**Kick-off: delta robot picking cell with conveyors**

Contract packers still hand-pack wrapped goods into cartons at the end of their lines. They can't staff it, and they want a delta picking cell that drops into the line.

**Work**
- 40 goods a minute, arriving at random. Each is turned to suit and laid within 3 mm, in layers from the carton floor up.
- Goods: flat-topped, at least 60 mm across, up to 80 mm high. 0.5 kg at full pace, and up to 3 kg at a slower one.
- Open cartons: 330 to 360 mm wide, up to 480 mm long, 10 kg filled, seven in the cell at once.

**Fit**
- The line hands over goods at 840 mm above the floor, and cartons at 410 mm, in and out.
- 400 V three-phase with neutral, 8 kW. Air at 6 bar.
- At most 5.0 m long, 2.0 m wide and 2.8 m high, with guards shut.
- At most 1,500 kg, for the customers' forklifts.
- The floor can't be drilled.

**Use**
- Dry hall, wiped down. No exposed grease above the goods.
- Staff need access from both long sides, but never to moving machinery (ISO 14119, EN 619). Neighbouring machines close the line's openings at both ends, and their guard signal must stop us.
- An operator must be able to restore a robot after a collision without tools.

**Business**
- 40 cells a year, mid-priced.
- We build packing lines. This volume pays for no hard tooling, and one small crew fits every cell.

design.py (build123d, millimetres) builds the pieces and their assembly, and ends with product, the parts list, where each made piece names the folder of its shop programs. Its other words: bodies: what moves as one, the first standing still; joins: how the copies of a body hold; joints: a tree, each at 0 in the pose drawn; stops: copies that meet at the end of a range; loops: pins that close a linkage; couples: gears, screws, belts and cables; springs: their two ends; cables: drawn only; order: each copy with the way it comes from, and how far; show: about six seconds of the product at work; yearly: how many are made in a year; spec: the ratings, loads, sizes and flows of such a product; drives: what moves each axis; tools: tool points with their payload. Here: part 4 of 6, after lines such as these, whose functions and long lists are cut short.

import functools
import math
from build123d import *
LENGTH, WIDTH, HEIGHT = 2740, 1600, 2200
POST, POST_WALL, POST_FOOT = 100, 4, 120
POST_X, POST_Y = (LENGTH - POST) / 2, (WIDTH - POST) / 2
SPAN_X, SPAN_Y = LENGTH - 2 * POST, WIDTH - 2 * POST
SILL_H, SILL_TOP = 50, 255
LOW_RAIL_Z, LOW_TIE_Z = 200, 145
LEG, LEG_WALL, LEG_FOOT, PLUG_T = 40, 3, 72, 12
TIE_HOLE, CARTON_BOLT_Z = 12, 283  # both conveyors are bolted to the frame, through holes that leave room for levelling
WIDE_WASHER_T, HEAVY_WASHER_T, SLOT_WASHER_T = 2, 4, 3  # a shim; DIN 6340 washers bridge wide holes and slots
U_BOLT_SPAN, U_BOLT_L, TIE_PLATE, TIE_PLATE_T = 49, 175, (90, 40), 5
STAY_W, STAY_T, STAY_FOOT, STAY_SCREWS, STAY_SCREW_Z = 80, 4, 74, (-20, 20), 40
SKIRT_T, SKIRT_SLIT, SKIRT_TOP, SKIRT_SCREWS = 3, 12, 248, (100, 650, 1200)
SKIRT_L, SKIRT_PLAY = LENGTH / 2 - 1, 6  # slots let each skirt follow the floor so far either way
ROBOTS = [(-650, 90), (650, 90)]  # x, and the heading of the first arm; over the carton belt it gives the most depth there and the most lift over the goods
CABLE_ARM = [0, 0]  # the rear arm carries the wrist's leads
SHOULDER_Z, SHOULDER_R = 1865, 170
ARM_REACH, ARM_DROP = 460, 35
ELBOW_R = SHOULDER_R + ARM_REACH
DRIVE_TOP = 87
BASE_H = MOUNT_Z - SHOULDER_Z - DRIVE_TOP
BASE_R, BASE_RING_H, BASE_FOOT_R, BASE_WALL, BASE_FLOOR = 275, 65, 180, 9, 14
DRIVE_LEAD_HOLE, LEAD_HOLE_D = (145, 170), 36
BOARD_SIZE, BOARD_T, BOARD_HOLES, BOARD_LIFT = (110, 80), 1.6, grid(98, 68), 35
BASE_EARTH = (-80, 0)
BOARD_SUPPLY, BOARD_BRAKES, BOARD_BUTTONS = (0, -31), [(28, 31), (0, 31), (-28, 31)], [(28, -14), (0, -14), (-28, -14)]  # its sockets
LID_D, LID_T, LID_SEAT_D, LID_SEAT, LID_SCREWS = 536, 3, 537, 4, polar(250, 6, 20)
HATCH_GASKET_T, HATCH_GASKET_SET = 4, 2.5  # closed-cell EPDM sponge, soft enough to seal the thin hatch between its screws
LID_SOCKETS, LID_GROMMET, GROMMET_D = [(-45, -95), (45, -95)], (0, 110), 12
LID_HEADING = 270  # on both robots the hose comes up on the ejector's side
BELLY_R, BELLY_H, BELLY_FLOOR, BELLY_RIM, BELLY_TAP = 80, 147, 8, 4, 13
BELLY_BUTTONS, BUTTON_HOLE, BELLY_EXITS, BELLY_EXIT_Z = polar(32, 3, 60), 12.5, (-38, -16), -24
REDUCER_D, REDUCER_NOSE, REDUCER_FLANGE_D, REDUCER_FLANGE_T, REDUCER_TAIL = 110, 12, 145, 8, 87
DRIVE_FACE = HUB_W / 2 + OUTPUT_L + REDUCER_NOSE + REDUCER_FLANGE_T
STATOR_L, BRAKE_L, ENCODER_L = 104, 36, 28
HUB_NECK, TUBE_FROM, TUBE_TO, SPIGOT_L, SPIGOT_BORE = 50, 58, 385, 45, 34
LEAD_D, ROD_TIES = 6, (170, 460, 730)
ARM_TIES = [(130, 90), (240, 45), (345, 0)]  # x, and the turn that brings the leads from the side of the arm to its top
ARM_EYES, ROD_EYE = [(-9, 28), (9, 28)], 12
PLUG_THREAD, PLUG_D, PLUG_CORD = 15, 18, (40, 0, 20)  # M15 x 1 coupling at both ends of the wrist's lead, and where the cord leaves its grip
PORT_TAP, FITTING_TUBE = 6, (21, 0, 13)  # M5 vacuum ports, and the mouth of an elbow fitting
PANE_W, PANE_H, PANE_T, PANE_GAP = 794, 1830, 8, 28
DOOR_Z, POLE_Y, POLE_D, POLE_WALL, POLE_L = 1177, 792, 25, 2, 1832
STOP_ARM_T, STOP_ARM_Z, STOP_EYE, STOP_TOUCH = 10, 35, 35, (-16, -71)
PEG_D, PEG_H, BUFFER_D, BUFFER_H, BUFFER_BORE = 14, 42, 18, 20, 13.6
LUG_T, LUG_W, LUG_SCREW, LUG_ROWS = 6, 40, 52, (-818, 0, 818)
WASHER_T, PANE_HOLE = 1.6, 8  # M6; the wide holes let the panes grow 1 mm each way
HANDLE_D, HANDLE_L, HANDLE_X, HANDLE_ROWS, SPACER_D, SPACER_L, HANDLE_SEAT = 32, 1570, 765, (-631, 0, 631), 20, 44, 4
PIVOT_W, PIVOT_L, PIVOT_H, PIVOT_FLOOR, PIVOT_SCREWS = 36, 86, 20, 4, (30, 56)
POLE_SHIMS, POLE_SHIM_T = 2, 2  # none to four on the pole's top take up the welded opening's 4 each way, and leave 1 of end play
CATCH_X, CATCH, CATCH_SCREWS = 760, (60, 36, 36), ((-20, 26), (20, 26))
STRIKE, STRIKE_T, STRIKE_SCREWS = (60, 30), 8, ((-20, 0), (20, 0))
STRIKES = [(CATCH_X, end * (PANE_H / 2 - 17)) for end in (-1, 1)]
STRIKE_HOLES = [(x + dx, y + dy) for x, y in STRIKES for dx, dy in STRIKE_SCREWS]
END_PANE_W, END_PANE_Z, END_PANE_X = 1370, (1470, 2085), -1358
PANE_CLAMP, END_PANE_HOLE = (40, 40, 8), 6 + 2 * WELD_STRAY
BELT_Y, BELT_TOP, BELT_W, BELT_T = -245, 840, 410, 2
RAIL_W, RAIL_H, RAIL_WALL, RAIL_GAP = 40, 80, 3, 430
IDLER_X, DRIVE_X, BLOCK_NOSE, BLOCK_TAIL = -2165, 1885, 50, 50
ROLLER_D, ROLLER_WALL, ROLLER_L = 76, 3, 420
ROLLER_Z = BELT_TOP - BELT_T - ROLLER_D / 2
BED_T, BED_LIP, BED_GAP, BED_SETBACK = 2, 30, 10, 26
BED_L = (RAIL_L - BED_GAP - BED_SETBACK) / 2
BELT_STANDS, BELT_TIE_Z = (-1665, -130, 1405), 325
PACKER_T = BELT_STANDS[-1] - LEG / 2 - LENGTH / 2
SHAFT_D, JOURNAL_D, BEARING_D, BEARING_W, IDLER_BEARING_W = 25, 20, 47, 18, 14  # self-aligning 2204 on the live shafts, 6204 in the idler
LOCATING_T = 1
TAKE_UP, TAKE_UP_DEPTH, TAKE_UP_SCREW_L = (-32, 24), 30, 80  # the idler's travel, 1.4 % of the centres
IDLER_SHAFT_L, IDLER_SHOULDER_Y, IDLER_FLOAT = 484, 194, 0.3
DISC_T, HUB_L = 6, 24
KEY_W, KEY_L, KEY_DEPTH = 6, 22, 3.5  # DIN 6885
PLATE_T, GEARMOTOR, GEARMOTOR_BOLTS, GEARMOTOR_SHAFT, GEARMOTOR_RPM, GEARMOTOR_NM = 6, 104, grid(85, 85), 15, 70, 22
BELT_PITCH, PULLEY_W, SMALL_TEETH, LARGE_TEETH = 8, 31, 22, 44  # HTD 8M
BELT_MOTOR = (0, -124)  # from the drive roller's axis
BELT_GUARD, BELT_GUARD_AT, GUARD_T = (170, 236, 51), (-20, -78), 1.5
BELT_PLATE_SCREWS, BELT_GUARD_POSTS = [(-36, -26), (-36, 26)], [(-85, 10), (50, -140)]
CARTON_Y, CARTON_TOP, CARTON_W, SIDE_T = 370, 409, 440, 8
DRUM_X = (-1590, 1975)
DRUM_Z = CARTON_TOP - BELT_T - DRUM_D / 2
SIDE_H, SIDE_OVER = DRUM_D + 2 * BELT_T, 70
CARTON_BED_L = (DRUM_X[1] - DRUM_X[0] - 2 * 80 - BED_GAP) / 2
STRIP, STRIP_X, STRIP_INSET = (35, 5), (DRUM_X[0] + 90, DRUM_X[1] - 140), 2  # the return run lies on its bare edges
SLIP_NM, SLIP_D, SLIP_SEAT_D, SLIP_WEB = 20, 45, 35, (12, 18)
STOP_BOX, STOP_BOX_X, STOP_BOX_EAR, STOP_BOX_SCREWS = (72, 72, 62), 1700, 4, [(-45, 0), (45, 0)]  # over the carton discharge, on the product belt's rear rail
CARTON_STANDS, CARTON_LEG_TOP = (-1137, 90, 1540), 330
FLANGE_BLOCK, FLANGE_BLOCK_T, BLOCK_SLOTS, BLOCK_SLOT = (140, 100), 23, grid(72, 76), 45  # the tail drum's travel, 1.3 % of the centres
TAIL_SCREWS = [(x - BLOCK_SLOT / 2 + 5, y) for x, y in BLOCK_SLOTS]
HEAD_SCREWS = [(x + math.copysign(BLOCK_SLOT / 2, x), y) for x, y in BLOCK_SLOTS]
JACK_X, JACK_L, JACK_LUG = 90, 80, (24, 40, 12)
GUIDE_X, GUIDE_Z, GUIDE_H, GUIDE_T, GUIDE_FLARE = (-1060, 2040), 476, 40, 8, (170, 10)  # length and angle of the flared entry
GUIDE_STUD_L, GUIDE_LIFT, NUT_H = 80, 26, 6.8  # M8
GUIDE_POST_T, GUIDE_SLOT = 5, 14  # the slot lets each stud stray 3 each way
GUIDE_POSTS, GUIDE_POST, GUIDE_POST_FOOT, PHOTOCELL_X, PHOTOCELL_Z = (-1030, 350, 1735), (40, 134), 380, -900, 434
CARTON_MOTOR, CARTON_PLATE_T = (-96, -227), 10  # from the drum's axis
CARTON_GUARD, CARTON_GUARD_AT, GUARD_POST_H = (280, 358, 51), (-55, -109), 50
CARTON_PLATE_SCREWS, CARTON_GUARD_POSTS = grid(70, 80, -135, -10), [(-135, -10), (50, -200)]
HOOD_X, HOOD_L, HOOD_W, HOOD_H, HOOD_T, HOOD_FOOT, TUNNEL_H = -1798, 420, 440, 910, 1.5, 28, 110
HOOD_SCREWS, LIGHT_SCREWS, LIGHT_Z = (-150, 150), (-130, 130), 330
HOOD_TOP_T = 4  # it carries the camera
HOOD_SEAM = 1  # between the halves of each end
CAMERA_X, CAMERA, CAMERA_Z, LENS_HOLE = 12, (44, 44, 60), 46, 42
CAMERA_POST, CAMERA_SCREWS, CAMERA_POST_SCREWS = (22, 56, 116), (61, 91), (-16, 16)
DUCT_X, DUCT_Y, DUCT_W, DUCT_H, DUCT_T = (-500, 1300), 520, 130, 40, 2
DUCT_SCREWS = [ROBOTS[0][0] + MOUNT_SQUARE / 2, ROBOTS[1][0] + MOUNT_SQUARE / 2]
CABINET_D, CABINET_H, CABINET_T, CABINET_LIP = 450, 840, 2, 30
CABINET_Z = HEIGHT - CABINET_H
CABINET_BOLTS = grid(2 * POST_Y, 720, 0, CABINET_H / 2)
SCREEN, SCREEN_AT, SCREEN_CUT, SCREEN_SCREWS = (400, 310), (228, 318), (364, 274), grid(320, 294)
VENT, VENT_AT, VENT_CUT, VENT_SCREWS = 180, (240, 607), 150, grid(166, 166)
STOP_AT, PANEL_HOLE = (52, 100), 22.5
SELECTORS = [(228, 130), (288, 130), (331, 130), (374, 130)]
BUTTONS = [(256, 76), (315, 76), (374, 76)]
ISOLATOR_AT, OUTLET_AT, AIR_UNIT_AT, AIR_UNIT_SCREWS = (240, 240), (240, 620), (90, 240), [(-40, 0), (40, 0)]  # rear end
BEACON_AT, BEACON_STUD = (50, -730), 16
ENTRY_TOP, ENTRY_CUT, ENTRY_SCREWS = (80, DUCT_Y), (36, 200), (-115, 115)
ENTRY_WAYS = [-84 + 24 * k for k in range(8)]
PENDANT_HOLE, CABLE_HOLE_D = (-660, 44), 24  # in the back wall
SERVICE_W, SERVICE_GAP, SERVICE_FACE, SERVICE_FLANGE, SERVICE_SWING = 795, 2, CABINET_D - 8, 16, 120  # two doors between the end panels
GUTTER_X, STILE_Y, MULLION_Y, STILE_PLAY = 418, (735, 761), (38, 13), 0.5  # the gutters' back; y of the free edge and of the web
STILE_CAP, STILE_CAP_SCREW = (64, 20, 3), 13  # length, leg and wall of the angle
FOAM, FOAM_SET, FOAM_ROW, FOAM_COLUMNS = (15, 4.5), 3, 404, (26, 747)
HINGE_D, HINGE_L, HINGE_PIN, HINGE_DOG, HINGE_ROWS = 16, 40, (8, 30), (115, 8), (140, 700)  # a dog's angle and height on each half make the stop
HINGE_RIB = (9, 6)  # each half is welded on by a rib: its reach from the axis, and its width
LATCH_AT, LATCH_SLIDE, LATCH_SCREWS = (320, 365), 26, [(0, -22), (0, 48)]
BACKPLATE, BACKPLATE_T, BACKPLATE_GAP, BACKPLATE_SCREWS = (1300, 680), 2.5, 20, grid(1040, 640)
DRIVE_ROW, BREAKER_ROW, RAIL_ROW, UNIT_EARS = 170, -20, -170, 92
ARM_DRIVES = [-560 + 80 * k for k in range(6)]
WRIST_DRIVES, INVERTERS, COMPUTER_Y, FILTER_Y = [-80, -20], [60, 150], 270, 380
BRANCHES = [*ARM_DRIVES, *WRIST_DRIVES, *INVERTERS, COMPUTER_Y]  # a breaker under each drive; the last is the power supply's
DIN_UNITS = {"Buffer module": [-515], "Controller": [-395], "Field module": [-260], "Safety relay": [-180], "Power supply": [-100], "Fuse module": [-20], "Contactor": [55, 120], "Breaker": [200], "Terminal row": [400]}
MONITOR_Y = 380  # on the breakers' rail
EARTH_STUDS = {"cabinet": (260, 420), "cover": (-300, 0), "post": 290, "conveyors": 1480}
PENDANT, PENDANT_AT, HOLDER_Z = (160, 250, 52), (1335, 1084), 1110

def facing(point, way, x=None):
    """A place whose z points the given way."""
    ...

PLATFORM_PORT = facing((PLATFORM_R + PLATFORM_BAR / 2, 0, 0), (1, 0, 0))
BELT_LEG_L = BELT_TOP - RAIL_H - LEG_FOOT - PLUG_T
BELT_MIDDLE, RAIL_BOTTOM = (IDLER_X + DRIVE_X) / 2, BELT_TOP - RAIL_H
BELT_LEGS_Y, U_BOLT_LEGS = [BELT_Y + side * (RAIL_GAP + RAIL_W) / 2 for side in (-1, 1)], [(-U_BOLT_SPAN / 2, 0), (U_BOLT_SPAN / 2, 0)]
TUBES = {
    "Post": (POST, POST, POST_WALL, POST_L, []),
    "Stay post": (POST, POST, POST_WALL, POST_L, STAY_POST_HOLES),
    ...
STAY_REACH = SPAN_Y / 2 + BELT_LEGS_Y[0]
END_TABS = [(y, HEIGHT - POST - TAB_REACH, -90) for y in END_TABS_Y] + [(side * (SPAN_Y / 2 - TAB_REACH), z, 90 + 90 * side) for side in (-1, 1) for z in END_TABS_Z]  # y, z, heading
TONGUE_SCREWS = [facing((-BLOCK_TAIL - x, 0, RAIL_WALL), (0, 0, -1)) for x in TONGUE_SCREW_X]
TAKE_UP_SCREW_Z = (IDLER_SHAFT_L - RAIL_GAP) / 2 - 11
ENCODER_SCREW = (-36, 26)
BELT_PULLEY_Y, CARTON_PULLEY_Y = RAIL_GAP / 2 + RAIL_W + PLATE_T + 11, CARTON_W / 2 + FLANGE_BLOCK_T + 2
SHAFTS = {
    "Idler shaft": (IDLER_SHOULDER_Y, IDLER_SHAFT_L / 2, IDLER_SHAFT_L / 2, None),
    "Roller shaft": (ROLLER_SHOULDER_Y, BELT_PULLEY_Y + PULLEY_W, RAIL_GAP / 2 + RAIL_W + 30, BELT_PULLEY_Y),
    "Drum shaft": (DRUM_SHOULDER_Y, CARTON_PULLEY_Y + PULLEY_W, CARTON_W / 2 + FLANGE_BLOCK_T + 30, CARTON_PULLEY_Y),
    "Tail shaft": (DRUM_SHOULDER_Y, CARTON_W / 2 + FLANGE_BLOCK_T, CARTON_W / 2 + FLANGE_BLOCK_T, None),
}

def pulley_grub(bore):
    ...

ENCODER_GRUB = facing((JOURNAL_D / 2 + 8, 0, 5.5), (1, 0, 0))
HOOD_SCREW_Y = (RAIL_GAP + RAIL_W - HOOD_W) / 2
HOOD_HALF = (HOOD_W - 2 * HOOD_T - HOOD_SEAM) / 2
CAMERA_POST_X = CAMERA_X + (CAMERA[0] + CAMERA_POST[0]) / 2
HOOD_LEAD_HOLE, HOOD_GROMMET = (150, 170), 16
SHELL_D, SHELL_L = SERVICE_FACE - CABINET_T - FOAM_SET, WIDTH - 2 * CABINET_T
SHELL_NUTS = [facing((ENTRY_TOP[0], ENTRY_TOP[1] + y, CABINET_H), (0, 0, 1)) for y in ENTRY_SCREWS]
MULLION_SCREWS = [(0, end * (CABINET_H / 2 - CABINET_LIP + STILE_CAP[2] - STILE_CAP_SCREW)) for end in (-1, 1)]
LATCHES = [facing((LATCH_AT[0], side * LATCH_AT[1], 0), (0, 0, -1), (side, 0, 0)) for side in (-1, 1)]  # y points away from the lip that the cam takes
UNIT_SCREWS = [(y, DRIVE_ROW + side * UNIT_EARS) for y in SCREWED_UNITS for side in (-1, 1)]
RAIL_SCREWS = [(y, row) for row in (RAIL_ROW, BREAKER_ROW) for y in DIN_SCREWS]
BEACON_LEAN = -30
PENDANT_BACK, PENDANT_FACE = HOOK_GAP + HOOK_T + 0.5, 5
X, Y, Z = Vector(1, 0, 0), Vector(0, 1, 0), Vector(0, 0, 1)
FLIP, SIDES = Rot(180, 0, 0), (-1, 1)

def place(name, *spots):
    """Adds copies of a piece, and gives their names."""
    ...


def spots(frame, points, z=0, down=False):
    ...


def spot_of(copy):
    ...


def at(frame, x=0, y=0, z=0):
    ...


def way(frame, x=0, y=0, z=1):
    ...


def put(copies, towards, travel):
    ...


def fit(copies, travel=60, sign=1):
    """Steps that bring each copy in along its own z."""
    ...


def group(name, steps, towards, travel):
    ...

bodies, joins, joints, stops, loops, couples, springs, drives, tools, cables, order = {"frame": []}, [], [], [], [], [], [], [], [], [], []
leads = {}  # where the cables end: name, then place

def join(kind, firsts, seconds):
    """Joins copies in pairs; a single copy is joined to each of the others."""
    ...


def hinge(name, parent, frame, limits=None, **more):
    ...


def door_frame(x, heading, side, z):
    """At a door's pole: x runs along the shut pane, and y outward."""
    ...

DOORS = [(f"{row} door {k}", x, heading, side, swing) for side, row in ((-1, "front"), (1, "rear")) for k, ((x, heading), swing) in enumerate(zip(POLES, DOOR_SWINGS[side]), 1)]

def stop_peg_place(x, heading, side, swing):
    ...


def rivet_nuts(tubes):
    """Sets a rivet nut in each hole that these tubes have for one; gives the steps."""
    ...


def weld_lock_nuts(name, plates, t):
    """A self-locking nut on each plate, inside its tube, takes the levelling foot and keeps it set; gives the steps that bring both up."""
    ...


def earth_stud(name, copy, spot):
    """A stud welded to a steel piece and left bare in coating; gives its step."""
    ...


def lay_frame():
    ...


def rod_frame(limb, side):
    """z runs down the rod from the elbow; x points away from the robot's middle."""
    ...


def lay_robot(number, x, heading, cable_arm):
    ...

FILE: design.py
def lay_bearings(kind, frame, start):
    """Two bearings whose inner faces lie at +-start; gives inner rings, outer rings and the steps."""
    both = [frame * Pos(0, 0, start), frame * FLIP * Pos(0, 0, start)]
    inner, outer = place(f"{kind} inner ring", *both), place(f"{kind} outer ring", *both)
    return inner, outer, [step for k in (0, 1) for step in put([inner[k], outer[k]], way(both[k]), 110)]


def lay_roller(name, frame, shaft_name, shell_name, disc_name):
    """A welded roller on its live shaft; gives the steps that weld it, those that fit its bearings, and its shell."""
    shaft, shell, shoulder = place(shaft_name, frame), place(shell_name, frame * Pos(0, 0, -ROLLER_L / 2)), SHAFTS[shaft_name][0]
    discs = place(disc_name, *[frame * turn * Pos(0, 0, ROLLER_L / 2 - 2 - DISC_T) for turn in (Pos(), FLIP)])
    inner, _, bearings = lay_bearings("Shaft bearing", frame, shoulder)
    rings = place("Locating ring", frame * Pos(0, 0, shoulder - LOCATING_T), frame * Pos(0, 0, shoulder + BEARING_W))
    bodies[name] = shaft + shell + discs + inner
    join("weld", discs * 2, shaft * 2 + shell * 2)
    join("press", shaft, inner)
    hinge(name, "frame", frame * FLIP)
    return put(shaft, Z, 10) + fit(discs, 130) + fit(shell, 560), fit(rings[:1], 110) + bearings + fit(rings[1:], 110), shell


def lay_belt_drive(name, frame, wall, plate_t, pulley_y, motor_at, teeth, middle, screws, posts, motor_screw, encoder_at):
    """Gearmotor, toothed belt, guard and tracking encoder of one conveyor."""
    kind, body, motor_body = name.capitalize(), f"{name} roller", f"{name} motor"
    back, motor_place = frame * Pos(0, 0, wall), frame * Pos(*motor_at, wall)
    steps = fit(place(f"{kind} motor plate", back), 90) + fit(place("Plate screw", *spots(back, screws, plate_t)))
    motor, output = place("Gearmotor", motor_place), place("Gearmotor shaft", motor_place)
    steps += put(motor + output, Y, 60) + fit(place(motor_screw, *spots(motor_place, GEARMOTOR_BOLTS, plate_t)))
    key = place("Shaft key", frame * facing((JOURNAL_D / 2 - KEY_DEPTH, 0, pulley_y + PULLEY_W / 2), X, Z))
    slips = name == "carton"
    wheel = [copy for piece in (("Drum pulley", "Slip hub") if slips else ("Roller pulley",)) for copy in place(piece, frame * Pos(0, 0, pulley_y))]
    pinion = place("Motor pulley", frame * Pos(*motor_at, pulley_y))
    belt = place(f"{kind} timing belt", frame * Pos(0, 0, pulley_y + PULLEY_W / 2 - 4) * Rot(0, 0, math.degrees(math.atan2(motor_at[0], -motor_at[1]))))
    grubs = place("Hub set screw", spot_of(wheel[0]) * pulley_grub(JOURNAL_D), spot_of(pinion[0]) * pulley_grub(GEARMOTOR_SHAFT), encoder_at * ENCODER_GRUB)
    steps += fit(key, 20) + fit(wheel) + fit(pinion) + fit(grubs[:2], 20)
    steps += [{"put": belt, "in_place": "wound"}]  # the endless belt is slipped over the flanges with the gearmotor slid in
    steps += fit(place("Guard standoff", *spots(back, posts, plate_t)), 70)
    lid = plate_t + GUARD_POST_H + GUARD_T
    steps += fit(place(f"{kind} guard", back * Pos(*middle, lid) * FLIP), 70, -1) + fit(place("Guard screw", *spots(back, posts, lid)))
    case, hub = place("Encoder case", encoder_at), place("Encoder hub", encoder_at)
    steps += put(case + hub, Y, 50) + fit(place("Torque pin", *spots(encoder_at, [ENCODER_SCREW]))) + fit(grubs[2:], 20)
    bodies[body] += key + wheel + hub + grubs[::2]
    bodies[motor_body] = output + pinion + grubs[1:2]
    hinge(motor_body, "frame", motor_place * FLIP)
    couples.append({"follows": motor_body, "drive": body, "between": pinion + wheel[:1], "belt": belt[0]})
    ratio = teeth / SMALL_TEETH
    rated, peak = (SLIP_NM, SLIP_NM) if slips else (round(GEARMOTOR_NM * ratio * 0.95), round(1.6 * GEARMOTOR_NM * ratio))
    drives.append({"joint": body, "by": motor + output, "rated": rated, "peak": peak, "speed": 6 * GEARMOTOR_RPM / ratio, "brake": False})
    leads[f"{name} motor"], leads[f"{name} encoder"] = motor_place, encoder_at
    return steps


def lay_stands(kind, stands, middle, half, leg_length, tie_z, sides):
    legs = place(f"{kind} leg", *[facing((x, middle + b * half, LEG_FOOT + PLUG_T + leg_length / 2), -X, Z) for x in stands for b in SIDES])
    plugs = place("Leg plug", *[Pos(x, middle + b * half, LEG_FOOT) for x in stands for b in SIDES])
    ties = place(f"{kind} tie", *[Pos(x, middle, tie_z) * Rot(0, 0, 90) for x in stands])
    feet = place(f"{kind} foot", *[Pos(x, middle + b * half) for x in stands for b in SIDES])
    if kind == "Belt":
        feet += place("Belt foot stem", *map(spot_of, feet))
    join("weld", legs * 2, plugs + sides * len(stands))
    join("weld", ties, legs)
    return put(legs, -Z, 100) + put(ties, X, 60) + weld_lock_nuts("Leg foot nut", plugs, PLUG_T), put(feet, -Z, 60)


def lay_product_belt():
    half = (RAIL_GAP + RAIL_W) / 2
    idler, drive = (facing((x, BELT_Y, ROLLER_Z), -Y, X) for x in (IDLER_X, DRIVE_X))
    rails = [copy for piece, y in zip(("Belt rail", "Rear belt rail"), BELT_LEGS_Y) for copy in place(piece, Pos(BELT_MIDDLE, y, ROLLER_Z))]
    beds = place("Belt bed", *[Pos(BELT_MIDDLE + (BED_SETBACK + a * (BED_L + BED_GAP)) / 2, BELT_Y, BELT_TOP - BELT_T) * FLIP for a in SIDES])
    join("weld", beds, rails * 2)
    stands, feet = lay_stands("Belt", BELT_STANDS, BELT_Y, half, BELT_LEG_L, BELT_TIE_Z, rails)
    steps = put(rails, Z, 10) + put(beds, Z, 60) + stands + earth_stud("belt", rails[1], facing((EARTH_STUDS["conveyors"], BELT_Y + half + RAIL_W / 2, ROLLER_Z - 26), Y))
    steps += rivet_nuts(rails) + feet
    seats = [Pos(0, 0, RAIL_GAP / 2), FLIP * Pos(0, 0, RAIL_GAP / 2)]
    roller, bearings, shell = lay_roller("belt roller", drive, "Roller shaft", "Roller shell", "Roller disc")
    blocks = place("Bearing block", *[drive * seat for seat in seats])
    steps += group("belt roller", roller + fit(blocks, 100) + bearings, X, 80)
    axle, idler_shell = place("Idler shaft", idler), place("Roller shell", idler * Pos(0, 0, -ROLLER_L / 2))
    hubs = place("Idler hub", *[idler * turn * Pos(0, 0, ROLLER_L / 2) for turn in (Pos(), FLIP)])
    _, outer, bearings = lay_bearings("Bearing", idler, IDLER_SHOULDER_Y + IDLER_FLOAT)
    bodies["belt idler"] = idler_shell + hubs + outer
    join("weld", idler_shell, hubs)
    join("press", outer, hubs)
    hinge("belt idler", "frame", idler * FLIP)
    noses = [idler * Rot(0, 0, 180) * seat for seat in seats]
    tail = put(idler_shell, Z, 10) + fit(hubs, 40) + fit(axle, 480) + bearings + fit(place("Take-up block", *noses), 50)
    tail += fit(place("Tension screw", *[nose * facing((BLOCK_NOSE - 9, 0, TAKE_UP_SCREW_Z), X) for nose in noses]), TAKE_UP_SCREW_L + 10)
    steps += group("belt idler", tail, -X, 80)
    steps += fit(place("Side screw", *[seat * spot * Pos(0, 0, RAIL_WALL) for seat in [*map(spot_of, blocks), *noses] for spot in TONGUE_SCREWS]))
    belt = place("Product belt", drive * Rot(0, 0, -90))
    couples.append({"follows": "belt idler", "drive": "belt roller", "between": idler_shell + shell, "belt": belt[0]})
    steps += [{"put": belt, "in_place": "wound"}]  # the belt is pulled in open and spliced on the conveyor
    steps += lay_belt_drive("belt", drive, RAIL_GAP / 2 + RAIL_W, PLATE_T, BELT_PULLEY_Y, BELT_MOTOR, SMALL_TEETH, BELT_GUARD_AT, BELT_PLATE_SCREWS, BELT_GUARD_POSTS,
                            "Plate screw", drive * FLIP * Pos(0, 0, RAIL_GAP / 2 + RAIL_W))
    order.extend([{"group": "product belt", "steps": steps}, {"put": ["@product belt"], "path": [[20, 0, 0], [0, 0, 300], [3700, 0, 0]]}])
    box = leads["stop box"] = facing((STOP_BOX_X, BELT_LEGS_Y[1] + RAIL_W / 2, ROLLER_Z), Y, -X)
    order.extend(fit(place("Stop box", box), 20) + fit(place("Hood screw", *spots(box, STOP_BOX_SCREWS, STOP_BOX_EAR))) + fit(place("Stop button", box * Pos(0, 0, STOP_BOX[2] - 1.5)), 30))
    stay = Pos(-POST_X, -SPAN_Y / 2, RAIL_BOTTOM)
    seats = [stay * spot for x in STAY_SCREWS for spot in (facing((x, STAY_T, STAY_SCREW_Z), Y), facing((x, STAY_REACH, -STAY_T), -Z))]
    order.extend(put(place("Rail stay", stay), -X, 100) + fit(place("Pane washer", *seats), 20))
    order.extend({"put": place("Stay screw", seat * Pos(0, 0, WASHER_T)), "path": [[40 * v for v in way(seat)], [-150, 0, 0]]} for seat in seats)
    for y in BELT_LEGS_Y:
        back, through = facing((BELT_STANDS[-1] + LEG / 2, y, LOW_RAIL_Z), -X, Y), LEG + PACKER_T + POST
        order.extend(put(place("Leg packer", back * Pos(0, 0, LEG)), Z, 80) + put(place("U-bolt", back), X, U_BOLT_L + 20) + fit(place("Tie plate", back * Pos(0, 0, through)), 30))
        order.extend(fit(place("Guide nut", *spots(back, U_BOLT_LEGS, through + TIE_PLATE_T)), 30))


def lay_guide(side):
    """A guide, clamped to its posts between two nuts on each stud; gives the steps."""
    back = facing((0, CARTON_Y + side * (CARTON_W / 2 - HEAVY_WASHER_T - NUT_H), GUIDE_Z), Y * side, X)
    rows, post = [(x, 0) for x in GUIDE_POSTS], NUT_H + HEAVY_WASHER_T + GUIDE_POST_T
    guide, studs = place("Carton guide", back * Pos(GUIDE_X[0], 0, -GUIDE_T / 2)), place("Guide stud", *spots(back, rows))
    join("weld", guide, studs)
    built = put(guide, Z, 10) + fit(studs, 20) + fit(place("Guide nut", *spots(back, rows)), 100) + fit(place("Guide washer", *spots(back, rows, NUT_H)), 100)
    steps = [{"group": guide[0].lower(), "steps": built}, {"put": [f"@{guide[0].lower()}"], "path": [[0, -side * (GUIDE_STUD_L + 10), 0], [0, 0, 100]]}]
    return steps + fit(place("Guide washer", *spots(back, rows, post)), 100) + fit(place("Guide nut", *spots(back, rows, post + HEAVY_WASHER_T)), 100)


def lay_carton_conveyor():
    tail, head = (facing((x, CARTON_Y, DRUM_Z), -Y, X) for x in DRUM_X)
    middle, wall = sum(DRUM_X) / 2, CARTON_W / 2
    sides = place("Side plate", tail * Pos(0, 0, wall - SIDE_T), tail * Pos(0, 0, -wall))
    beds = place("Carton bed", *[Pos(middle + a * (CARTON_BED_L + BED_GAP) / 2, CARTON_Y, CARTON_TOP - BELT_T) * FLIP for a in SIDES])
    outside = [(x, b) for x in GUIDE_POSTS for b in SIDES] + [(PHOTOCELL_X, 1)]
    posts = place("Guide post", *[facing((x, CARTON_Y + b * wall, GUIDE_POST_FOOT), (0, b, 0), (-b, 0, 0)) for x, b in outside])
    lugs = place("Jack lug", *[facing((DRUM_X[0] + JACK_X, CARTON_Y + b * (wall + JACK_LUG[0] / 2), DRUM_Z), X, (0, b, 0)) for b in SIDES])
    under_side = DRUM_Z - SIDE_H / 2
    strips = place("Return strip", *[Pos(STRIP_X[1], CARTON_Y + b * (wall - STRIP_INSET - STRIP[0] / 2), under_side - STRIP[1] / 2) * Rot(0, 180, 0) for b in SIDES])
    join("weld", beds, sides * 2)
    join("weld", posts + lugs + strips, [sides[b > 0] for _, b in outside] + sides * 2)
    stands, feet = lay_stands("Carton", CARTON_STANDS, CARTON_Y, wall + LEG / 2, TUBES["Carton leg"][3], LOW_TIE_Z, sides)
    steps = put(sides, Z, 10) + put(beds, Z, 60) + put(strips, -Z, 30) + stands + fit(posts, 20) + put(lugs, Z, 100)
    steps += earth_stud("carton", sides[1], facing((EARTH_STUDS["conveyors"], CARTON_Y + wall, DRUM_Z - 40), Y)) + feet
    shells = []
    for name, frame, shaft_name, towards, screws in (("carton idler", tail, "Tail shaft", -X, TAIL_SCREWS), ("carton roller", head, "Drum shaft", X, HEAD_SCREWS)):
        roller, bearings, shell = lay_roller(name, frame, shaft_name, "Drum shell", "Drum disc")
        seats = [frame * Pos(0, 0, wall), frame * FLIP * Pos(0, 0, wall)]
        steps += group(name, roller + bearings + fit(place("Flange block", *seats), 70), towards, 160)
        steps += fit(place("Flange screw", *[spot for seat in seats for spot in spots(seat, screws, FLANGE_BLOCK_T)]))
        shells += shell
    jacks = [facing((DRUM_X[0], CARTON_Y + b * (wall + JACK_LUG[0] / 2 - 2), DRUM_Z), X) for b in SIDES]
    for k, jack in enumerate(jacks, 1):
        locked = put(place("Jack screw", jack * Pos(0, 0, FLANGE_BLOCK[0] / 2 + JACK_L)), Z, 10) + put(place("Jack nut", jack * Pos(0, 0, JACK_X + JACK_LUG[2])), -X, 60)
        steps += group(f"jack {k}", locked, X, 60)
    for b in SIDES:
        steps += lay_guide(b)
    belt = place("Carton belt", tail)
    couples.append({"follows": "carton idler", "drive": "carton roller", "between": shells, "belt": belt[0]})
    steps += [{"put": belt, "in_place": "wound"}]  # the belt is pulled in open and spliced on the conveyor
    leads["photocell"] = facing((PHOTOCELL_X, CARTON_Y + wall + GUIDE_POST_T, PHOTOCELL_Z), Y, -X)
    inside = leads["photocell"] * Pos(0, 0, -GUIDE_POST_T) * FLIP
    steps += fit(place("Photocell", leads["photocell"]), 30) + fit(place("Slot washer", inside), 20) + fit(place("Guide screw", inside * Pos(0, 0, SLOT_WASHER_T)), 20)
    turn = Rot(0, 0, 180 - math.degrees(math.atan2(ENCODER_SCREW[1], ENCODER_SCREW[0])))
    steps += lay_belt_drive("carton", head, wall, CARTON_PLATE_T, CARTON_PULLEY_Y, CARTON_MOTOR, LARGE_TEETH, CARTON_GUARD_AT, CARTON_PLATE_SCREWS, CARTON_GUARD_POSTS,
                            "Drive bolt", head * FLIP * Pos(0, 0, wall + FLANGE_BLOCK_T) * turn)
    order.extend([{"group": "carton conveyor", "steps": steps}, {"put": ["@carton conveyor"], "path": [[0, 0, 320], [3200, 0, 0]]}])
    for a in SIDES:
        for b in SIDES:
            bolt = facing((a * POST_X, CARTON_Y + b * wall, CARTON_BOLT_Z), Y * b)
            shim, washer = place("Wide washer", bolt), place("Heavy washer", bolt * Pos(0, 0, WIDE_WASHER_T + LEG))
            order.append({"put": shim + washer, "path": [[0, 0, 40], [80 * a, 0, 0]]})
            order.append({"put": place("Carton bolt", spot_of(washer[0]) * Pos(0, 0, HEAVY_WASHER_T)), "path": [[0, 56 * b, 0], [100 * a, 0, 0]]})


def lay_hood():
    hood = Pos(HOOD_X, BELT_Y, BELT_TOP)
    walls = [hood * Rot(0, 0, turn) * Pos(0, HOOD_W / 2) for turn in (180, 0)]
    sides, top = place("Hood side", *walls), place("Hood top", hood * Pos(0, 0, HOOD_H - HOOD_TOP_T))
    ends = place("Hood end", *[hood * facing((a * (HOOD_L / 2 - HOOD_T), b * (HOOD_HALF + HOOD_SEAM) / 2, (HOOD_H - HOOD_TOP_T + TUNNEL_H) / 2), (a, 0, 0), Y) for a in SIDES for b in SIDES])
    join("weld", ends, sides * 2)
    join("weld", top, sides + ends)
    roof, lights = hood * Pos(0, 0, HOOD_H), [wall * facing((0, -HOOD_T, LIGHT_Z), -Y, X) for wall in walls]
    steps = put(sides, Z, 10) + fit(ends, 20) + fit(top, 20) + put(place("Light bar", *lights), -Z, 400)
    steps += fit(place("Light screw", *[spot for light in lights for spot in spots(light, [(x, 0) for x in LIGHT_SCREWS], -HOOD_T, True)]))
    grommet = place("Hood grommet", roof * Pos(*HOOD_LEAD_HOLE, -HOOD_TOP_T))
    join("snap", grommet, top)
    steps += fit(grommet, 20) + fit(place("Camera post", roof * Pos(CAMERA_POST_X, 0)), 20) + fit(place("Block screw", *spots(roof, [(CAMERA_POST_X, y) for y in CAMERA_POST_SCREWS], -HOOD_TOP_T, True)))
    eye = roof * Pos(CAMERA_X, 0, CAMERA_Z)
    camera = put(place("Camera", eye), Z, 10) + put(place("Lens", eye), -Z, 20) + fit(place("Camera lamp", eye * Pos(0, 0, CAMERA[2])), 20)
    steps += group("camera", camera, Z, 130) + fit(place("Camera screw", *[roof * facing((CAMERA_POST_X + CAMERA_POST[0] / 2 - 8, 0, z), X) for z in CAMERA_SCREWS]))
    order.extend(group("hood", steps, Z, 50) + fit(place("Hood screw", *[spot for wall in walls for spot in spots(wall, [(x, HOOD_SCREW_Y) for x in HOOD_SCREWS], HOOD_T)])))
    leads["hood"] = (roof, eye, lights)


def hinge_places(side):
    return [Pos(SERVICE_FACE + HINGE_RIB[0], side * (SHELL_L / 2 - HINGE_RIB[0]), z) for z in HINGE_ROWS]


def lay_service_door(name, cabinet, side):
    """It is hung open and shut; then each latch is hooked in behind the cabinet's lip."""
    door = cabinet * facing((SERVICE_FACE, side * (SERVICE_W / 2 + SERVICE_GAP), CABINET_H / 2), -X, -Y * side)
    cover, sockets = place("Service cover", door), place("Left hinge socket" if side < 0 else "Right hinge socket", *[cabinet * spot for spot in hinge_places(side)])
    nuts = place("Clinch nut", *[spot for latch in LATCHES for spot in spots(door * latch, LATCH_SCREWS, -CABINET_T, True)])
    foam = place("Door foam", *spots(door, [(SERVICE_W / 2 + SERVICE_GAP - sum(FOAM_COLUMNS) / 2, end * FOAM_ROW) for end in SIDES], CABINET_T))
    uprights = place("Upright foam", *spots(door, [(SERVICE_W / 2 + SERVICE_GAP - y, 0) for y in FOAM_COLUMNS], CABINET_T))
    bond = earth_stud(name, cover[0], door * Pos(*EARTH_STUDS["cover"], CABINET_T))
    bodies[name] = cover + sockets + nuts + foam + uprights + bond[0]["put"]
    join("weld", cover, sockets)
    join("press", cover, nuts)
    join("glue", cover, foam + uprights)
    pivot, latches = spot_of(sockets[0]) * facing((0, 0, 0), Z * side), [f"{name} latch {k}" for k in (1, 2)]
    hinge(name, "frame", pivot, (0, SERVICE_SWING), lifts_off=True, after={latch: 90 for latch in latches})
    stops.append({"joint": name, "at": SERVICE_SWING, "between": [sockets[0], f"Hinge pin-{2 + side}"]})
    order.append({"group": name, "steps": put(cover, Z, 10) + fit(nuts, 10) + put(sockets, X, 20) + bond + fit(foam, 20) + fit(uprights, 20)})
    order.append({"put": [f"@{name}"], "turn": {"at": at(pivot), "axis": way(pivot), "angle": 90}, "path": [[0, 0, HINGE_PIN[1] + 2], [100, 0, 0]]})
    for latch, spot in zip(latches, LATCHES):
        seat = door * spot
        case, cam, screws = place("Latch case", seat), place("Latch cam", seat), place("Guard screw", *spots(seat, LATCH_SCREWS, 4))
        bodies[name] += case + screws
        bodies[latch] = cam
        hinge(latch, name, seat, holds_by=cam + case)
        order.extend([{"put": case + cam, "path": [[LATCH_SLIDE * v for v in way(seat, 0, 1, 0)], [40, 0, 0]]}, *fit(screws)])


def fit_inside(copies, travel=40):
    """Steps that bring each copy in at a cabinet door, round the stile, and home along its own z."""
    return [{"put": [copy], "path": [[travel * v for v in way(spot_of(copy))], [0, -math.copysign(120, spot_of(copy).position.Y), 0], [CABINET_D + 20, 0, 0]]} for copy in copies]

def lay_cabinet():
    cabinet = Pos(LENGTH / 2, 0, CABINET_Z)
    front, rear = cabinet * facing((0, -SHELL_L / 2, 0), -Y, X), cabinet * facing((0, WIDTH / 2, 0), -Y, X)
    back = cabinet * facing((CABINET_T + BACKPLATE_GAP, 0, CABINET_H / 2), X, Y)
    shell, ends = place("Cabinet shell", cabinet), place("Operator panel", front) + place("Rear panel", rear)
    bearers = place("Backplate rail", *[back * Pos(y, 0, -BACKPLATE_GAP / 2) * Rot(0, 0, 90) for y, z in BACKPLATE_SCREWS if z > 0])
    join("weld", ends + bearers, shell)
    nuts = place("Clinch nut", *[cabinet * spot * Pos(0, 0, -CABINET_T) * FLIP for spot in SHELL_NUTS])
    join("press", nuts, shell)
    bond = earth_stud("cabinet", shell[0], cabinet * Pos(*EARTH_STUDS["cabinet"], CABINET_T))
    pins = place("Hinge pin", *[cabinet * spot * Rot(0, 0, 90 * side) for side in SIDES for spot in hinge_places(side)])
    join("weld", ends, pins)
    gutter, (cap_l, _, cap_t) = cabinet * facing((GUTTER_X, 0, CABINET_H / 2), X, Y), STILE_CAP
    halves, cap_x = [gutter * Rot(0, 0, turn) for turn in (180, 0)], (SHELL_L - cap_l) / 2
    stiles = place("Cabinet stile", *halves)
    caps = place("Stile cap", *[Pos(0, y, 0) * half * Pos(0, CABINET_LIP - CABINET_H / 2 - cap_t, -cap_t) for y in (-cap_x, cap_x, 0) for half in halves])
    join("weld", caps, shell)
    join("weld", stiles, ends)
    join("weld", stiles, caps[:4])
    welded = put(shell, Z, 10) + fit(nuts, 10) + fit(bearers, 460) + put(caps, -X, 30) + fit(ends[:1], 20) + fit(ends[1:], 20, -1) + fit(stiles, 50) + put(pins, X, 30)
    order.extend(group("cabinet", welded + bond + rivet_nuts(bearers), X, 50))
    for piece, lift in (("Cabinet washer", 0), ("Cabinet bolt", HEAVY_WASHER_T)):
        order.extend(fit_inside(place(piece, *[cabinet * facing((CABINET_T + lift, y, z), X) for y, z in CABINET_BOLTS])))
    grommet = place("Wall grommet", cabinet * facing((0, *PENDANT_HOLE), X))
    join("snap", grommet, shell)
    order.extend(fit(grommet, 30))
    face, inside = front * Pos(0, 0, CABINET_T), rear * Pos(0, 0, CABINET_T)
    order.extend(fit(place("Touchscreen", face * Pos(*SCREEN_AT)) + place("Filter fan", face * Pos(*VENT_AT)) + place("Outlet filter", rear * Pos(*OUTLET_AT) * FLIP), 80))
    order.extend(fit_inside(place("Light screw", *spots(front * Pos(*SCREEN_AT), SCREEN_SCREWS, 0, True), *spots(front * Pos(*VENT_AT), VENT_SCREWS, 0, True), *spots(inside * Pos(*OUTLET_AT), VENT_SCREWS))))
    order.extend(fit(place("Stop collar", face * Pos(*STOP_AT)), 10))
    air = rear * Pos(*AIR_UNIT_AT) * Rot(0, 180, 0)
    order.extend(fit(place("Air unit", air), 20) + fit_inside(place("Light screw", *spots(inside * Pos(*AIR_UNIT_AT), AIR_UNIT_SCREWS))))
    heads = place("Stop button", face * Pos(*STOP_AT)) + place("Selector", *spots(face, SELECTORS)) + place("Isolator", rear * Pos(*ISOLATOR_AT) * FLIP)
    for piece, point in zip(("Start button", "Halt button", "Reset button"), BUTTONS):
        heads += place(piece, face * Pos(*point))
    order.extend(fit(heads, 30) + fit_inside(place("Contact block", *spots(front, [STOP_AT, *SELECTORS, *BUTTONS], 0, True)) + place("Main switch", inside * Pos(*ISOLATOR_AT)), 30))
    beacon = cabinet * Pos(*BEACON_AT, CABINET_H)
    order.extend(put(place("Beacon", beacon) + place("Beacon lens", beacon * Pos(BEACON_LEAN, 0, 168)), Z, 30) + fit_inside(place("Beacon nut", beacon * Pos(0, 0, -CABINET_T) * FLIP)))
    entry = cabinet * Pos(*ENTRY_TOP, CABINET_H)
    order.extend(fit(place("Cable entry", entry), 20) + fit(place("Entry screw", *spots(entry, [(0, y) for y in ENTRY_SCREWS], 10))))
    deck = back * Pos(0, 0, BACKPLATE_T)
    backplate, nuts = place("Backplate", back), place("Backplate nut", *spots(back, UNIT_SCREWS + RAIL_SCREWS, 0, True))
    join("press", nuts, backplate)
    steps = put(backplate, Z, 10) + fit(nuts, 10)
    units = [place(piece, *spots(deck, [(y, DRIVE_ROW) for y in rows])) for piece, rows in (("Arm servo drive", ARM_DRIVES), ("Wrist servo drive", WRIST_DRIVES), ("Inverter", INVERTERS),
                                                                                               ("Vision computer", [COMPUTER_Y]), ("Mains filter", [FILTER_Y]))]
    rail = place("DIN rail", deck * Pos(0, RAIL_ROW), deck * Pos(0, BREAKER_ROW))
    steps += fit(sum(units, []) + rail, 20) + fit(place("Unit screw", *spots(deck, UNIT_SCREWS, 3), *spots(deck, RAIL_SCREWS, 1)), 200)
    clipped = sum((place(piece, *spots(deck, [(y, RAIL_ROW) for y in rows], 7.5)) for piece, rows in DIN_UNITS.items()), [])
    breakers = [copy for y in BRANCHES for copy in place("Wrist breaker" if y in WRIST_DRIVES else "Branch breaker", deck * Pos(y, BREAKER_ROW, 7.5))]
    breakers += place("Motion monitor", deck * Pos(MONITOR_Y, BREAKER_ROW, 7.5))
    join("snap", clipped, rail[:1])
    join("snap", breakers, rail[1:])
    order.extend(group("backplate", steps + fit(clipped + breakers, 20), X, 450) + fit(place("Sheet screw", *spots(deck, BACKPLATE_SCREWS))))
    order.extend(fit(place("Cabinet mullion", gutter), 50) + fit(place("Guard screw", *spots(gutter, MULLION_SCREWS, CABINET_T))))
    for k, side in enumerate(SIDES, 1):
        lay_service_door(f"cabinet door {k}", cabinet, side)
    duct = Pos(0, DUCT_Y, HEIGHT)
    order.extend(fit(place("Cable duct", duct * Pos(sum(DUCT_X) / 2, 0))) + fit(place("Sheet screw", *spots(duct, [(x, 0) for x in DUCT_SCREWS], DUCT_T))))
    hung = facing((PENDANT_AT[0], -WIDTH / 2 - PENDANT_BACK, PENDANT_AT[1]), -Y, X)
    panel = hung * Pos(0, 0, PENDANT[2])
    pendant = (place("Pendant", hung) + place("Pendant screen", panel * Pos(-8, -18, -2)) + place("Pendant stop", panel * Pos(40, 100)) + place("Pendant collar", panel * Pos(40, 100))
               + place("Pendant key", panel * Pos(-4, 100)) + place("Pendant face", panel) + place("Pendant run key", panel * Pos(68, -20)) + place("Pendant hold key", panel * Pos(82, -20)))
    join("rests", pendant[:1], ["Pendant hook-1"])
    order.append({"put": pendant, "path": [[0, 0, 30], [0, -60, 0]]})
    leads["cabinet"] = (front, rear, hung, beacon, air)


def lay_door(name, x, heading, side, swing):
    """Gives the steps that hang it."""
    door = facing((x, side * POLE_Y, DOOR_Z), (0, side, 0), (heading, 0, 0))
    inner, outer = LUG_T / 2, LUG_T / 2 + PANE_T
    pole = place("Door pole", Pos(x, side * POLE_Y, SILL_TOP + PIVOT_FLOOR))
    arm = place("Stop arm", door_frame(x, heading, side, SILL_TOP + STOP_ARM_Z) * Pos(0, 0, -STOP_ARM_T / 2))
    shims = place("Pole shim", *[spot_of(pole[0]) * Pos(0, 0, POLE_L + k * POLE_SHIM_T) for k in range(POLE_SHIMS)])
    cap = place("Peg buffer", stop_peg_place(x, heading, side, swing) * Pos(0, 0, PEG_H))
    lugs = place("Door lug", *spots(door, [(LUG_SCREW, y) for y in LUG_ROWS], -inner))
    pane, pads = place("Door pane", door * Pos(PANE_GAP + PANE_W / 2, 0, inner)), place("Pane washer", *spots(door, [(LUG_SCREW, y) for y in LUG_ROWS], outer))
    screws = place("Pane screw", *[spot_of(pad) * Pos(0, 0, WASHER_T) for pad in pads])
    grips = [(HANDLE_X, y) for y in HANDLE_ROWS]
    spacers, caps = place("Handle spacer", *spots(door, grips, outer)), place("Handle screw", *spots(door, grips, inner, True))
    bar = place("Handle bar", door * facing((HANDLE_X, 0, outer + SPACER_L + HANDLE_D / 2 - HANDLE_SEAT), Y, -Z))
    strikes = place("Door strike", *spots(door, STRIKES, inner - STRIKE_T))
    strike_washers, strike_screws = place("Pane washer", *spots(door, STRIKE_HOLES, outer)), place("Strike screw", *spots(door, STRIKE_HOLES, outer + WASHER_T))
    seats = [facing((x, side * POLE_Y, z), (0, 0, up), (-side * up, 0, 0)) for z, up in ((SILL_TOP, 1), (HEIGHT - POST, -1))]
    blocks = place("Pivot block", *seats)
    shut = [Pos(heading * CATCH_X, 0, 0) * seat for seat in seats]
    catches = place("Door catch", shut[0]) + place("Door switch", shut[1])
    bodies[name] = pole + arm + shims + lugs + pane + pads + screws + spacers + caps + bar + strikes + strike_washers + strike_screws
    join("weld", pole, lugs + arm)
    join("press", cap, [cap[0].replace("Peg buffer", "Stop peg")])
    hinge(name, "frame", door * facing((0, 0, 0), -Y), (0, swing))
    stops.append({"joint": name, "at": swing, "between": arm + cap})
    hung = fit(cap + catches, 30) + fit(place("Catch screw", *[spot for seat in shut for spot in spots(seat, CATCH_SCREWS, CATCH[2])]))
    steps = put(pole, Z, 10) + put(arm, -Z, 60) + fit(lugs, 30) + fit(pane, 20) + fit(pads, 20) + fit(screws) + fit(spacers, 20) + put(bar, way(door), 20) + fit(caps, 80)
    steps += fit(strikes, 20, -1) + fit(strike_washers, 20) + fit(strike_screws)
    hung += group(name, steps + [step for shim in shims for step in fit([shim], 20)] + fit(blocks, 30, -1), way(door), 120)
    for seat, up in zip(seats, (1, -1)):
        holes = [(0, y) for y in PIVOT_SCREWS]
        washers, bolts = place("Pivot washer", *spots(seat, holes, PIVOT_H)), place("Pivot screw", *spots(seat, holes, PIVOT_H + WASHER_T))
        hung += [{"put": copies, "path": [[0, 0, 120 * up], [0, -side * 90, 0], [-3600 * up, 0, 0]]} for copies in (washers, bolts)]
    leads.setdefault("locks", []).append(shut)
    return hung


def lay_guards():
    """The ends stay open for the conveyors; the line's own tunnels, fence or light curtains close them, and have an input on the safety relay."""
    guard = facing((END_PANE_X, 0, 0), X, Y)
    order.extend(fit(place("End pane", guard * Pos(0, sum(END_PANE_Z) / 2)), 40, -1))
    for piece, lift in (("Pane clamp", 0), ("Clamp screw", PANE_CLAMP[2])):
        order.extend(fit(place(piece, *spots(guard, [(y, z) for y, z, _ in END_TABS], -lift, True))))
    for steps in [lay_door(*door) for door in DOORS][::-1]:  # a stop arm lies behind the pane before it
        order.extend(steps)


def lay_skirts():
    """They go on last, when the forklift has set the cell down."""
    for b in SIDES:
        skirts = place("Skirt", *[facing((a * (LENGTH - SKIRT_L) / 2, b * (WIDTH / 2 + SKIRT_T * (a == b)), (SKIRT_SLIT + SKIRT_TOP) / 2), (0, -a, 0), (a, 0, 0)) for a in SIDES])
        seats = [facing((a * x, b * (WIDTH / 2 + SKIRT_T), SILL_TOP - SILL_H / 2), (0, b, 0)) for a in SIDES for x in SKIRT_SCREWS]
        order.extend(put(skirts, Y * b, 80) + fit(place("Pane washer", *seats), 20) + fit(place("Stay screw", *[seat * Pos(0, 0, WASHER_T) for seat in seats])))


lay_frame()
lay_carton_conveyor()
lay_product_belt()
for number, ((robot_x, robot_heading), rear_arm) in enumerate(zip(ROBOTS, CABLE_ARM), 1):
    lay_robot(number, robot_x, robot_heading, rear_arm)
lay_hood()
lay_guards()
lay_cabinet()
lay_skirts()


# Supply rails
#   400 V three-phase with neutral and earth, 20 A on 2.5 mm2: roof entry, main switch, breaker, filter and two contactors in series, all with
#     four poles, then from one branch breaker to the next. Each has 6 A on 0.75 mm2 for one arm drive (9 A peak) or inverter (1.2 A).
#   230 V: each wrist drive (3 A peak) lies between one phase and the light blue neutral, behind a 6 A wrist breaker that opens both.
#   24 V, 20 A: the power supply, on its own branch breaker ahead of the contactors, then the buffer module, which keeps the doors locked through
#     the stop after a mains failure. The fuse module's ten channels feed controller, computer, field module, safety relay, its lock outputs,
#     motion monitor, terminal row, fan, and the logic, encoders and brake outputs of each robot's four drives. The computer's cable feeds the screen.
#   Earth: from the terminal row to studs on the cabinet, its two doors, the frame and both conveyors, and through the power trunk to a lug in
#     each robot base; the motors have their earth core.
# Arm motors, 3 A rated: drive, terminal row, power trunk (0.75 mm2 cores), M32 socket, motor. Their encoders: signal trunk, M25 socket, encoder.
# Brakes, 24 V 0.35 A each: the drive's brake output, signal trunk, brake board, brake; the buttons under the base release them by hand.
# Wrist motor and encoder: power socket, belly socket, and a hybrid lead with a plug at each end. Ejector valve and vacuum switch: signal trunk.
# Conveyor motors: inverter, terminal row, rear post. Tracking encoders, start, halt, selectors, beacon and pressure switch: field module.
# Camera and its lights: vision computer.
# Safety relay, two channels each: the stop buttons on cabinet, carton discharge and pendant, the enabling switch, two chains of guard locks, the
#   line's guards (on the terminal row), the mode selector and the motion monitor. It tells the controller at once to brake, and after 0.2 s takes
#   the torque off all ten drives, which sets the brakes, and drops both contactors and the dump valve. It closes again only on the reset button,
#   and only if both contactors had opened and all twelve locks report their full hold.
# Guard locks, 24 V 0.17 A each, in chains of nine and three: the safety relay's lock outputs. After the halt button or a stop they let go only
#   when the torque is off and the motion monitor reports standstill.
# Motion monitor: it reads the arms' safe encoders over the drives' bus, and works out each platform's place and speed apart from the controller.
#   It trips on the braking path, 10 ms and 50 m/s2. A slipping carton drum shows on its tracking encoder, and the controller stops that belt.
# Air: air unit on the cabinet's outside, ejector, hose along the rear arm, platform, a loop of hose round the wrist, cup holder, cup.
WORLD, POWER, SIGNAL, CORD, AIR, EARTH = Pos(), "#e07820 rubber", "#3a8a50 rubber", "#c4c4c4 rubber", "#d8dce0 plastic", "#a0c020 rubber"
MAINS, NEUTRAL, CONTROL, SAFETY = "#262626 rubber", "#70b0e0 rubber", "#3050a0 rubber", "#e8c820 rubber"


def point(frame, spot, towards, body="frame"):
    return [body, at(frame, *spot), way(frame, *towards)]


def cable(d, finish, *through):
    cables.append({"d": d, "finish": finish, "through": list(through)})


def run(corners, radius, frame=WORLD):
    """Points of a fixed cable along straight runs, bent round each corner."""
    corners = [Vector(corner) for corner in corners]
    ways = [(b - a).normalized() for a, b in zip(corners, corners[1:])]
    points = [point(frame, corners[0], ways[0])]
    for corner, a, b in zip(corners[1:], ways, ways[1:]):
        cut = radius * math.tan(math.radians(a.get_angle(b)) / 2)
        points += [point(frame, corner - a * cut, a), point(frame, corner + b * cut, b)]
    return [*points, point(frame, corners[-1], ways[-1])]


def wire_robot(number):
    robot, limbs, ejector, cable_arm = leads[f"robot {number}"]
    lid = DRIVE_TOP + BASE_H - LID_SEAT + 2 * LID_T + HATCH_GASKET_SET
    board, motor = DRIVE_TOP + BASE_FLOOR + BOARD_LIFT + BOARD_T, DRIVE_FACE + REDUCER_TAIL
    lid_turn = LID_HEADING - ROBOTS[number - 1][1]
    cover = robot * Rot(0, 0, lid_turn)
    power, signal = (Vector(x, y, lid - 22).rotate(Axis.Z, lid_turn) for x, y in LID_SOCKETS)
    hole_x, hole_y = DRIVE_LEAD_HOLE
    for k, limb in enumerate(limbs.values()):
        pin, turn = Vector(7, 0).rotate(Axis.Z, 120 * k + 50), 120 * k
        ends = [(8, POWER, power + pin, 10, 70), (4, CORD, Vector(*BOARD_BRAKES[k], board), 1.5, STATOR_L + 11), (6, SIGNAL, signal + pin, -7, STATOR_L + BRAKE_L + 4)]
        for d, finish, start, lane, plug in ends:
            x, y, local = hole_x + lane, hole_y - 8, start.rotate(Axis.Z, -turn)
            cable(d, finish, *run([local, (local.X, local.Y, 188), (x, y, 188), (x, y, 50), (x, motor + plug, 50)], 3.3 * d, limb))
        x, y = BOARD_BUTTONS[k]
        cable(2.5, CORD, *run([(x, y, board), (x, y, board + 26), (x, -54, board + 26), (x, -54, board - 20), (x / 3, -18, board - 20), (x / 3, -18, 20),
                               (*BELLY_BUTTONS[(0, 2, 1)[k]], -12), (*BELLY_BUTTONS[(0, 2, 1)[k]], DRIVE_TOP - BELLY_H + 22)], 9, robot))
    cable(6, CORD, point(robot, signal, -Z), point(robot, (*BOARD_SUPPLY, board), -Z))
    lug = Vector(*BASE_EARTH, DRIVE_TOP + BASE_FLOOR + 2.5) + Y * 19
    cable(3, EARTH, *run([power, (power.X, power.Y, 204), (lug.X, lug.Y + 30, 204), lug + Y * 30, lug], 10, robot))
    name, limb = list(limbs.items())[cable_arm]
    arm, exit_z, turn = f"arm {name}", DRIVE_TOP + BELLY_EXIT_Z, 120 * cable_arm
    top = Vector(*LID_GROMMET, lid)
    hose = [point(ejector, (71, 0, 11), X), point(ejector, (118, 0, 60), Z), point(ejector, (66, 0, 107), -X), point(cover, top + Z * 40, -Z), point(cover, top - Z * 60, -Z), point(cover, (0, 50, 126), -Y)]
    (socket, belly_plug), (platform, wrist_plug, outlet, inlet) = leads[f"belly {number}"], leads[f"platform {number}"]
    deck, y = f"platform {number}", ARM_EYES[0][0]
    cable(LEAD_D, "#1c1c1c rubber", point(robot, power, -Z), point(cover, (-84, -14, 165), -Z), point(cover, (-44, 0, 124), X), point(limb, (-2, y, 92), -Z),
          point(limb, (26, y - 16, exit_z), (1, -0.8, 0)), point(socket, (0, 0, -10), Z))
    lead = [point(belly_plug, PLUG_CORD, X), point(limb, (126, -86, 10), (1, 0, -0.3))]
    y, exit_y = ARM_EYES[1][0], BELLY_EXITS[1]
    hose += [point(limb, (-2, y, 92), -Z), point(limb, (30, y - 8, exit_z), (1, -0.5, 0)), point(limb, (BELLY_R - 12, exit_y, exit_z), X), point(limb, (BELLY_R + 8, exit_y, exit_z), X)]
    cable(LEAD_D, AIR, point(outlet, FITTING_TUBE, X, deck), point(platform, (0, -66, -26), -X, deck), point(platform, (-62, 0, -24), Y, deck), point(inlet, FITTING_TUBE, -X, f"wrist {number}"))
    for side, letter, points, finish in ((-1, "L", lead, "#1c1c1c rubber"), (1, "R", hose, AIR)):
        (y, high), rod, along = ARM_EYES[side > 0], f"rod {name}{letter}", rod_frame(limb, side)
        # Beside the hub the lead crosses the shoulder's axis, so the arm's swing bends it and doesn't pull it
        points += [point(limb, (SHOULDER_R, -62 + 6 * side, 6 * side), (1, 0, -0.6))]
        for x, twist in ARM_TIES:
            eye = Vector(0, y, high).rotate(Axis.X, twist)
            points.append(point(limb, eye + X * (SHOULDER_R + x), X + eye.cross(X) * (0.01 if twist == 45 else 0), arm))
        points += [point(limb, (SHOULDER_R + TUBE_TO + 30, y, high + 4), X, arm), point(limb, (ELBOW_R + 44, 2 * y, -ARM_DROP), -Z, arm)]
        points += [point(along, (ROD_EYE, 0, z), Z, rod) for z in ROD_TIES]
        if side < 0:  # a loop at the platform gives the slack that the rod's swing takes
            points += [point(platform, (150, -10, 40), (-1, 0.2, 0), deck), point(platform, (92, 0, 90), (-0.45, 0, 0.9), deck), point(wrist_plug, PLUG_CORD, -X, deck)]
        else:
            points += [point(platform, (188, -4, 30), (-0.3, -0.2, -1), deck), point(platform * PLATFORM_PORT, (0, 0, 17), -Z, deck)]
        cable(LEAD_D, finish, *points)
    plugs = [Vector(at(cover, x, y, lid + 60)) for x, y in LID_SOCKETS]
    air = Vector(at(ejector, -71, 0, 11))
    for k, (d, finish, start) in enumerate(((13, POWER, plugs[0]), (11, SIGNAL, plugs[1]), (8, AIR, air))):
        way_k = 3 * (number - 1) + k
        lane, entry, over = DUCT_Y - 50 + 20 * way_k, ENTRY_TOP[1] + ENTRY_WAYS[way_k + 1], HEIGHT + 64
        x = start.X + (30 * k - 15 if k < 2 else 70)
        out = [start, (start.X, start.Y, over)] if k < 2 else [start, start - Y * 45, (x, start.Y - 45, over)]
        down = LENGTH / 2 + ENTRY_TOP[0]
        if k < 2:
            end = [(DUCT_X[1] + 50, entry, over), (down, entry, over), (down, entry, CABINET_Z + 430), (down - 26, 445 + 14 * way_k, CABINET_Z + 350),
                   (down - 26, 445 + 14 * way_k, CABINET_Z + CABINET_H / 2 + RAIL_ROW + 33)]
        else:
            tee = Vector(at(leads["cabinet"][-1], 12 + 14 * number, 22, 27))
            end = [(DUCT_X[1] + 50, lane, over + 30), (tee.X, lane, over + 30), (tee.X, tee.Y, over + 30), tee]
        cable(d, finish, *run([*out, (x, lane, over), (x + 200, lane, over), (x + 330, lane, HEIGHT + 10), (DUCT_X[1] - 60, lane, HEIGHT + 10), *end], 3.2 * d))
    valve = Vector(at(ejector, 10, 38, 10))
    cable(4, CORD, *run([valve, valve + Z * 26, (plugs[1].X + 6, plugs[1].Y, valve.Z + 26), plugs[1] + X * 6], 13))
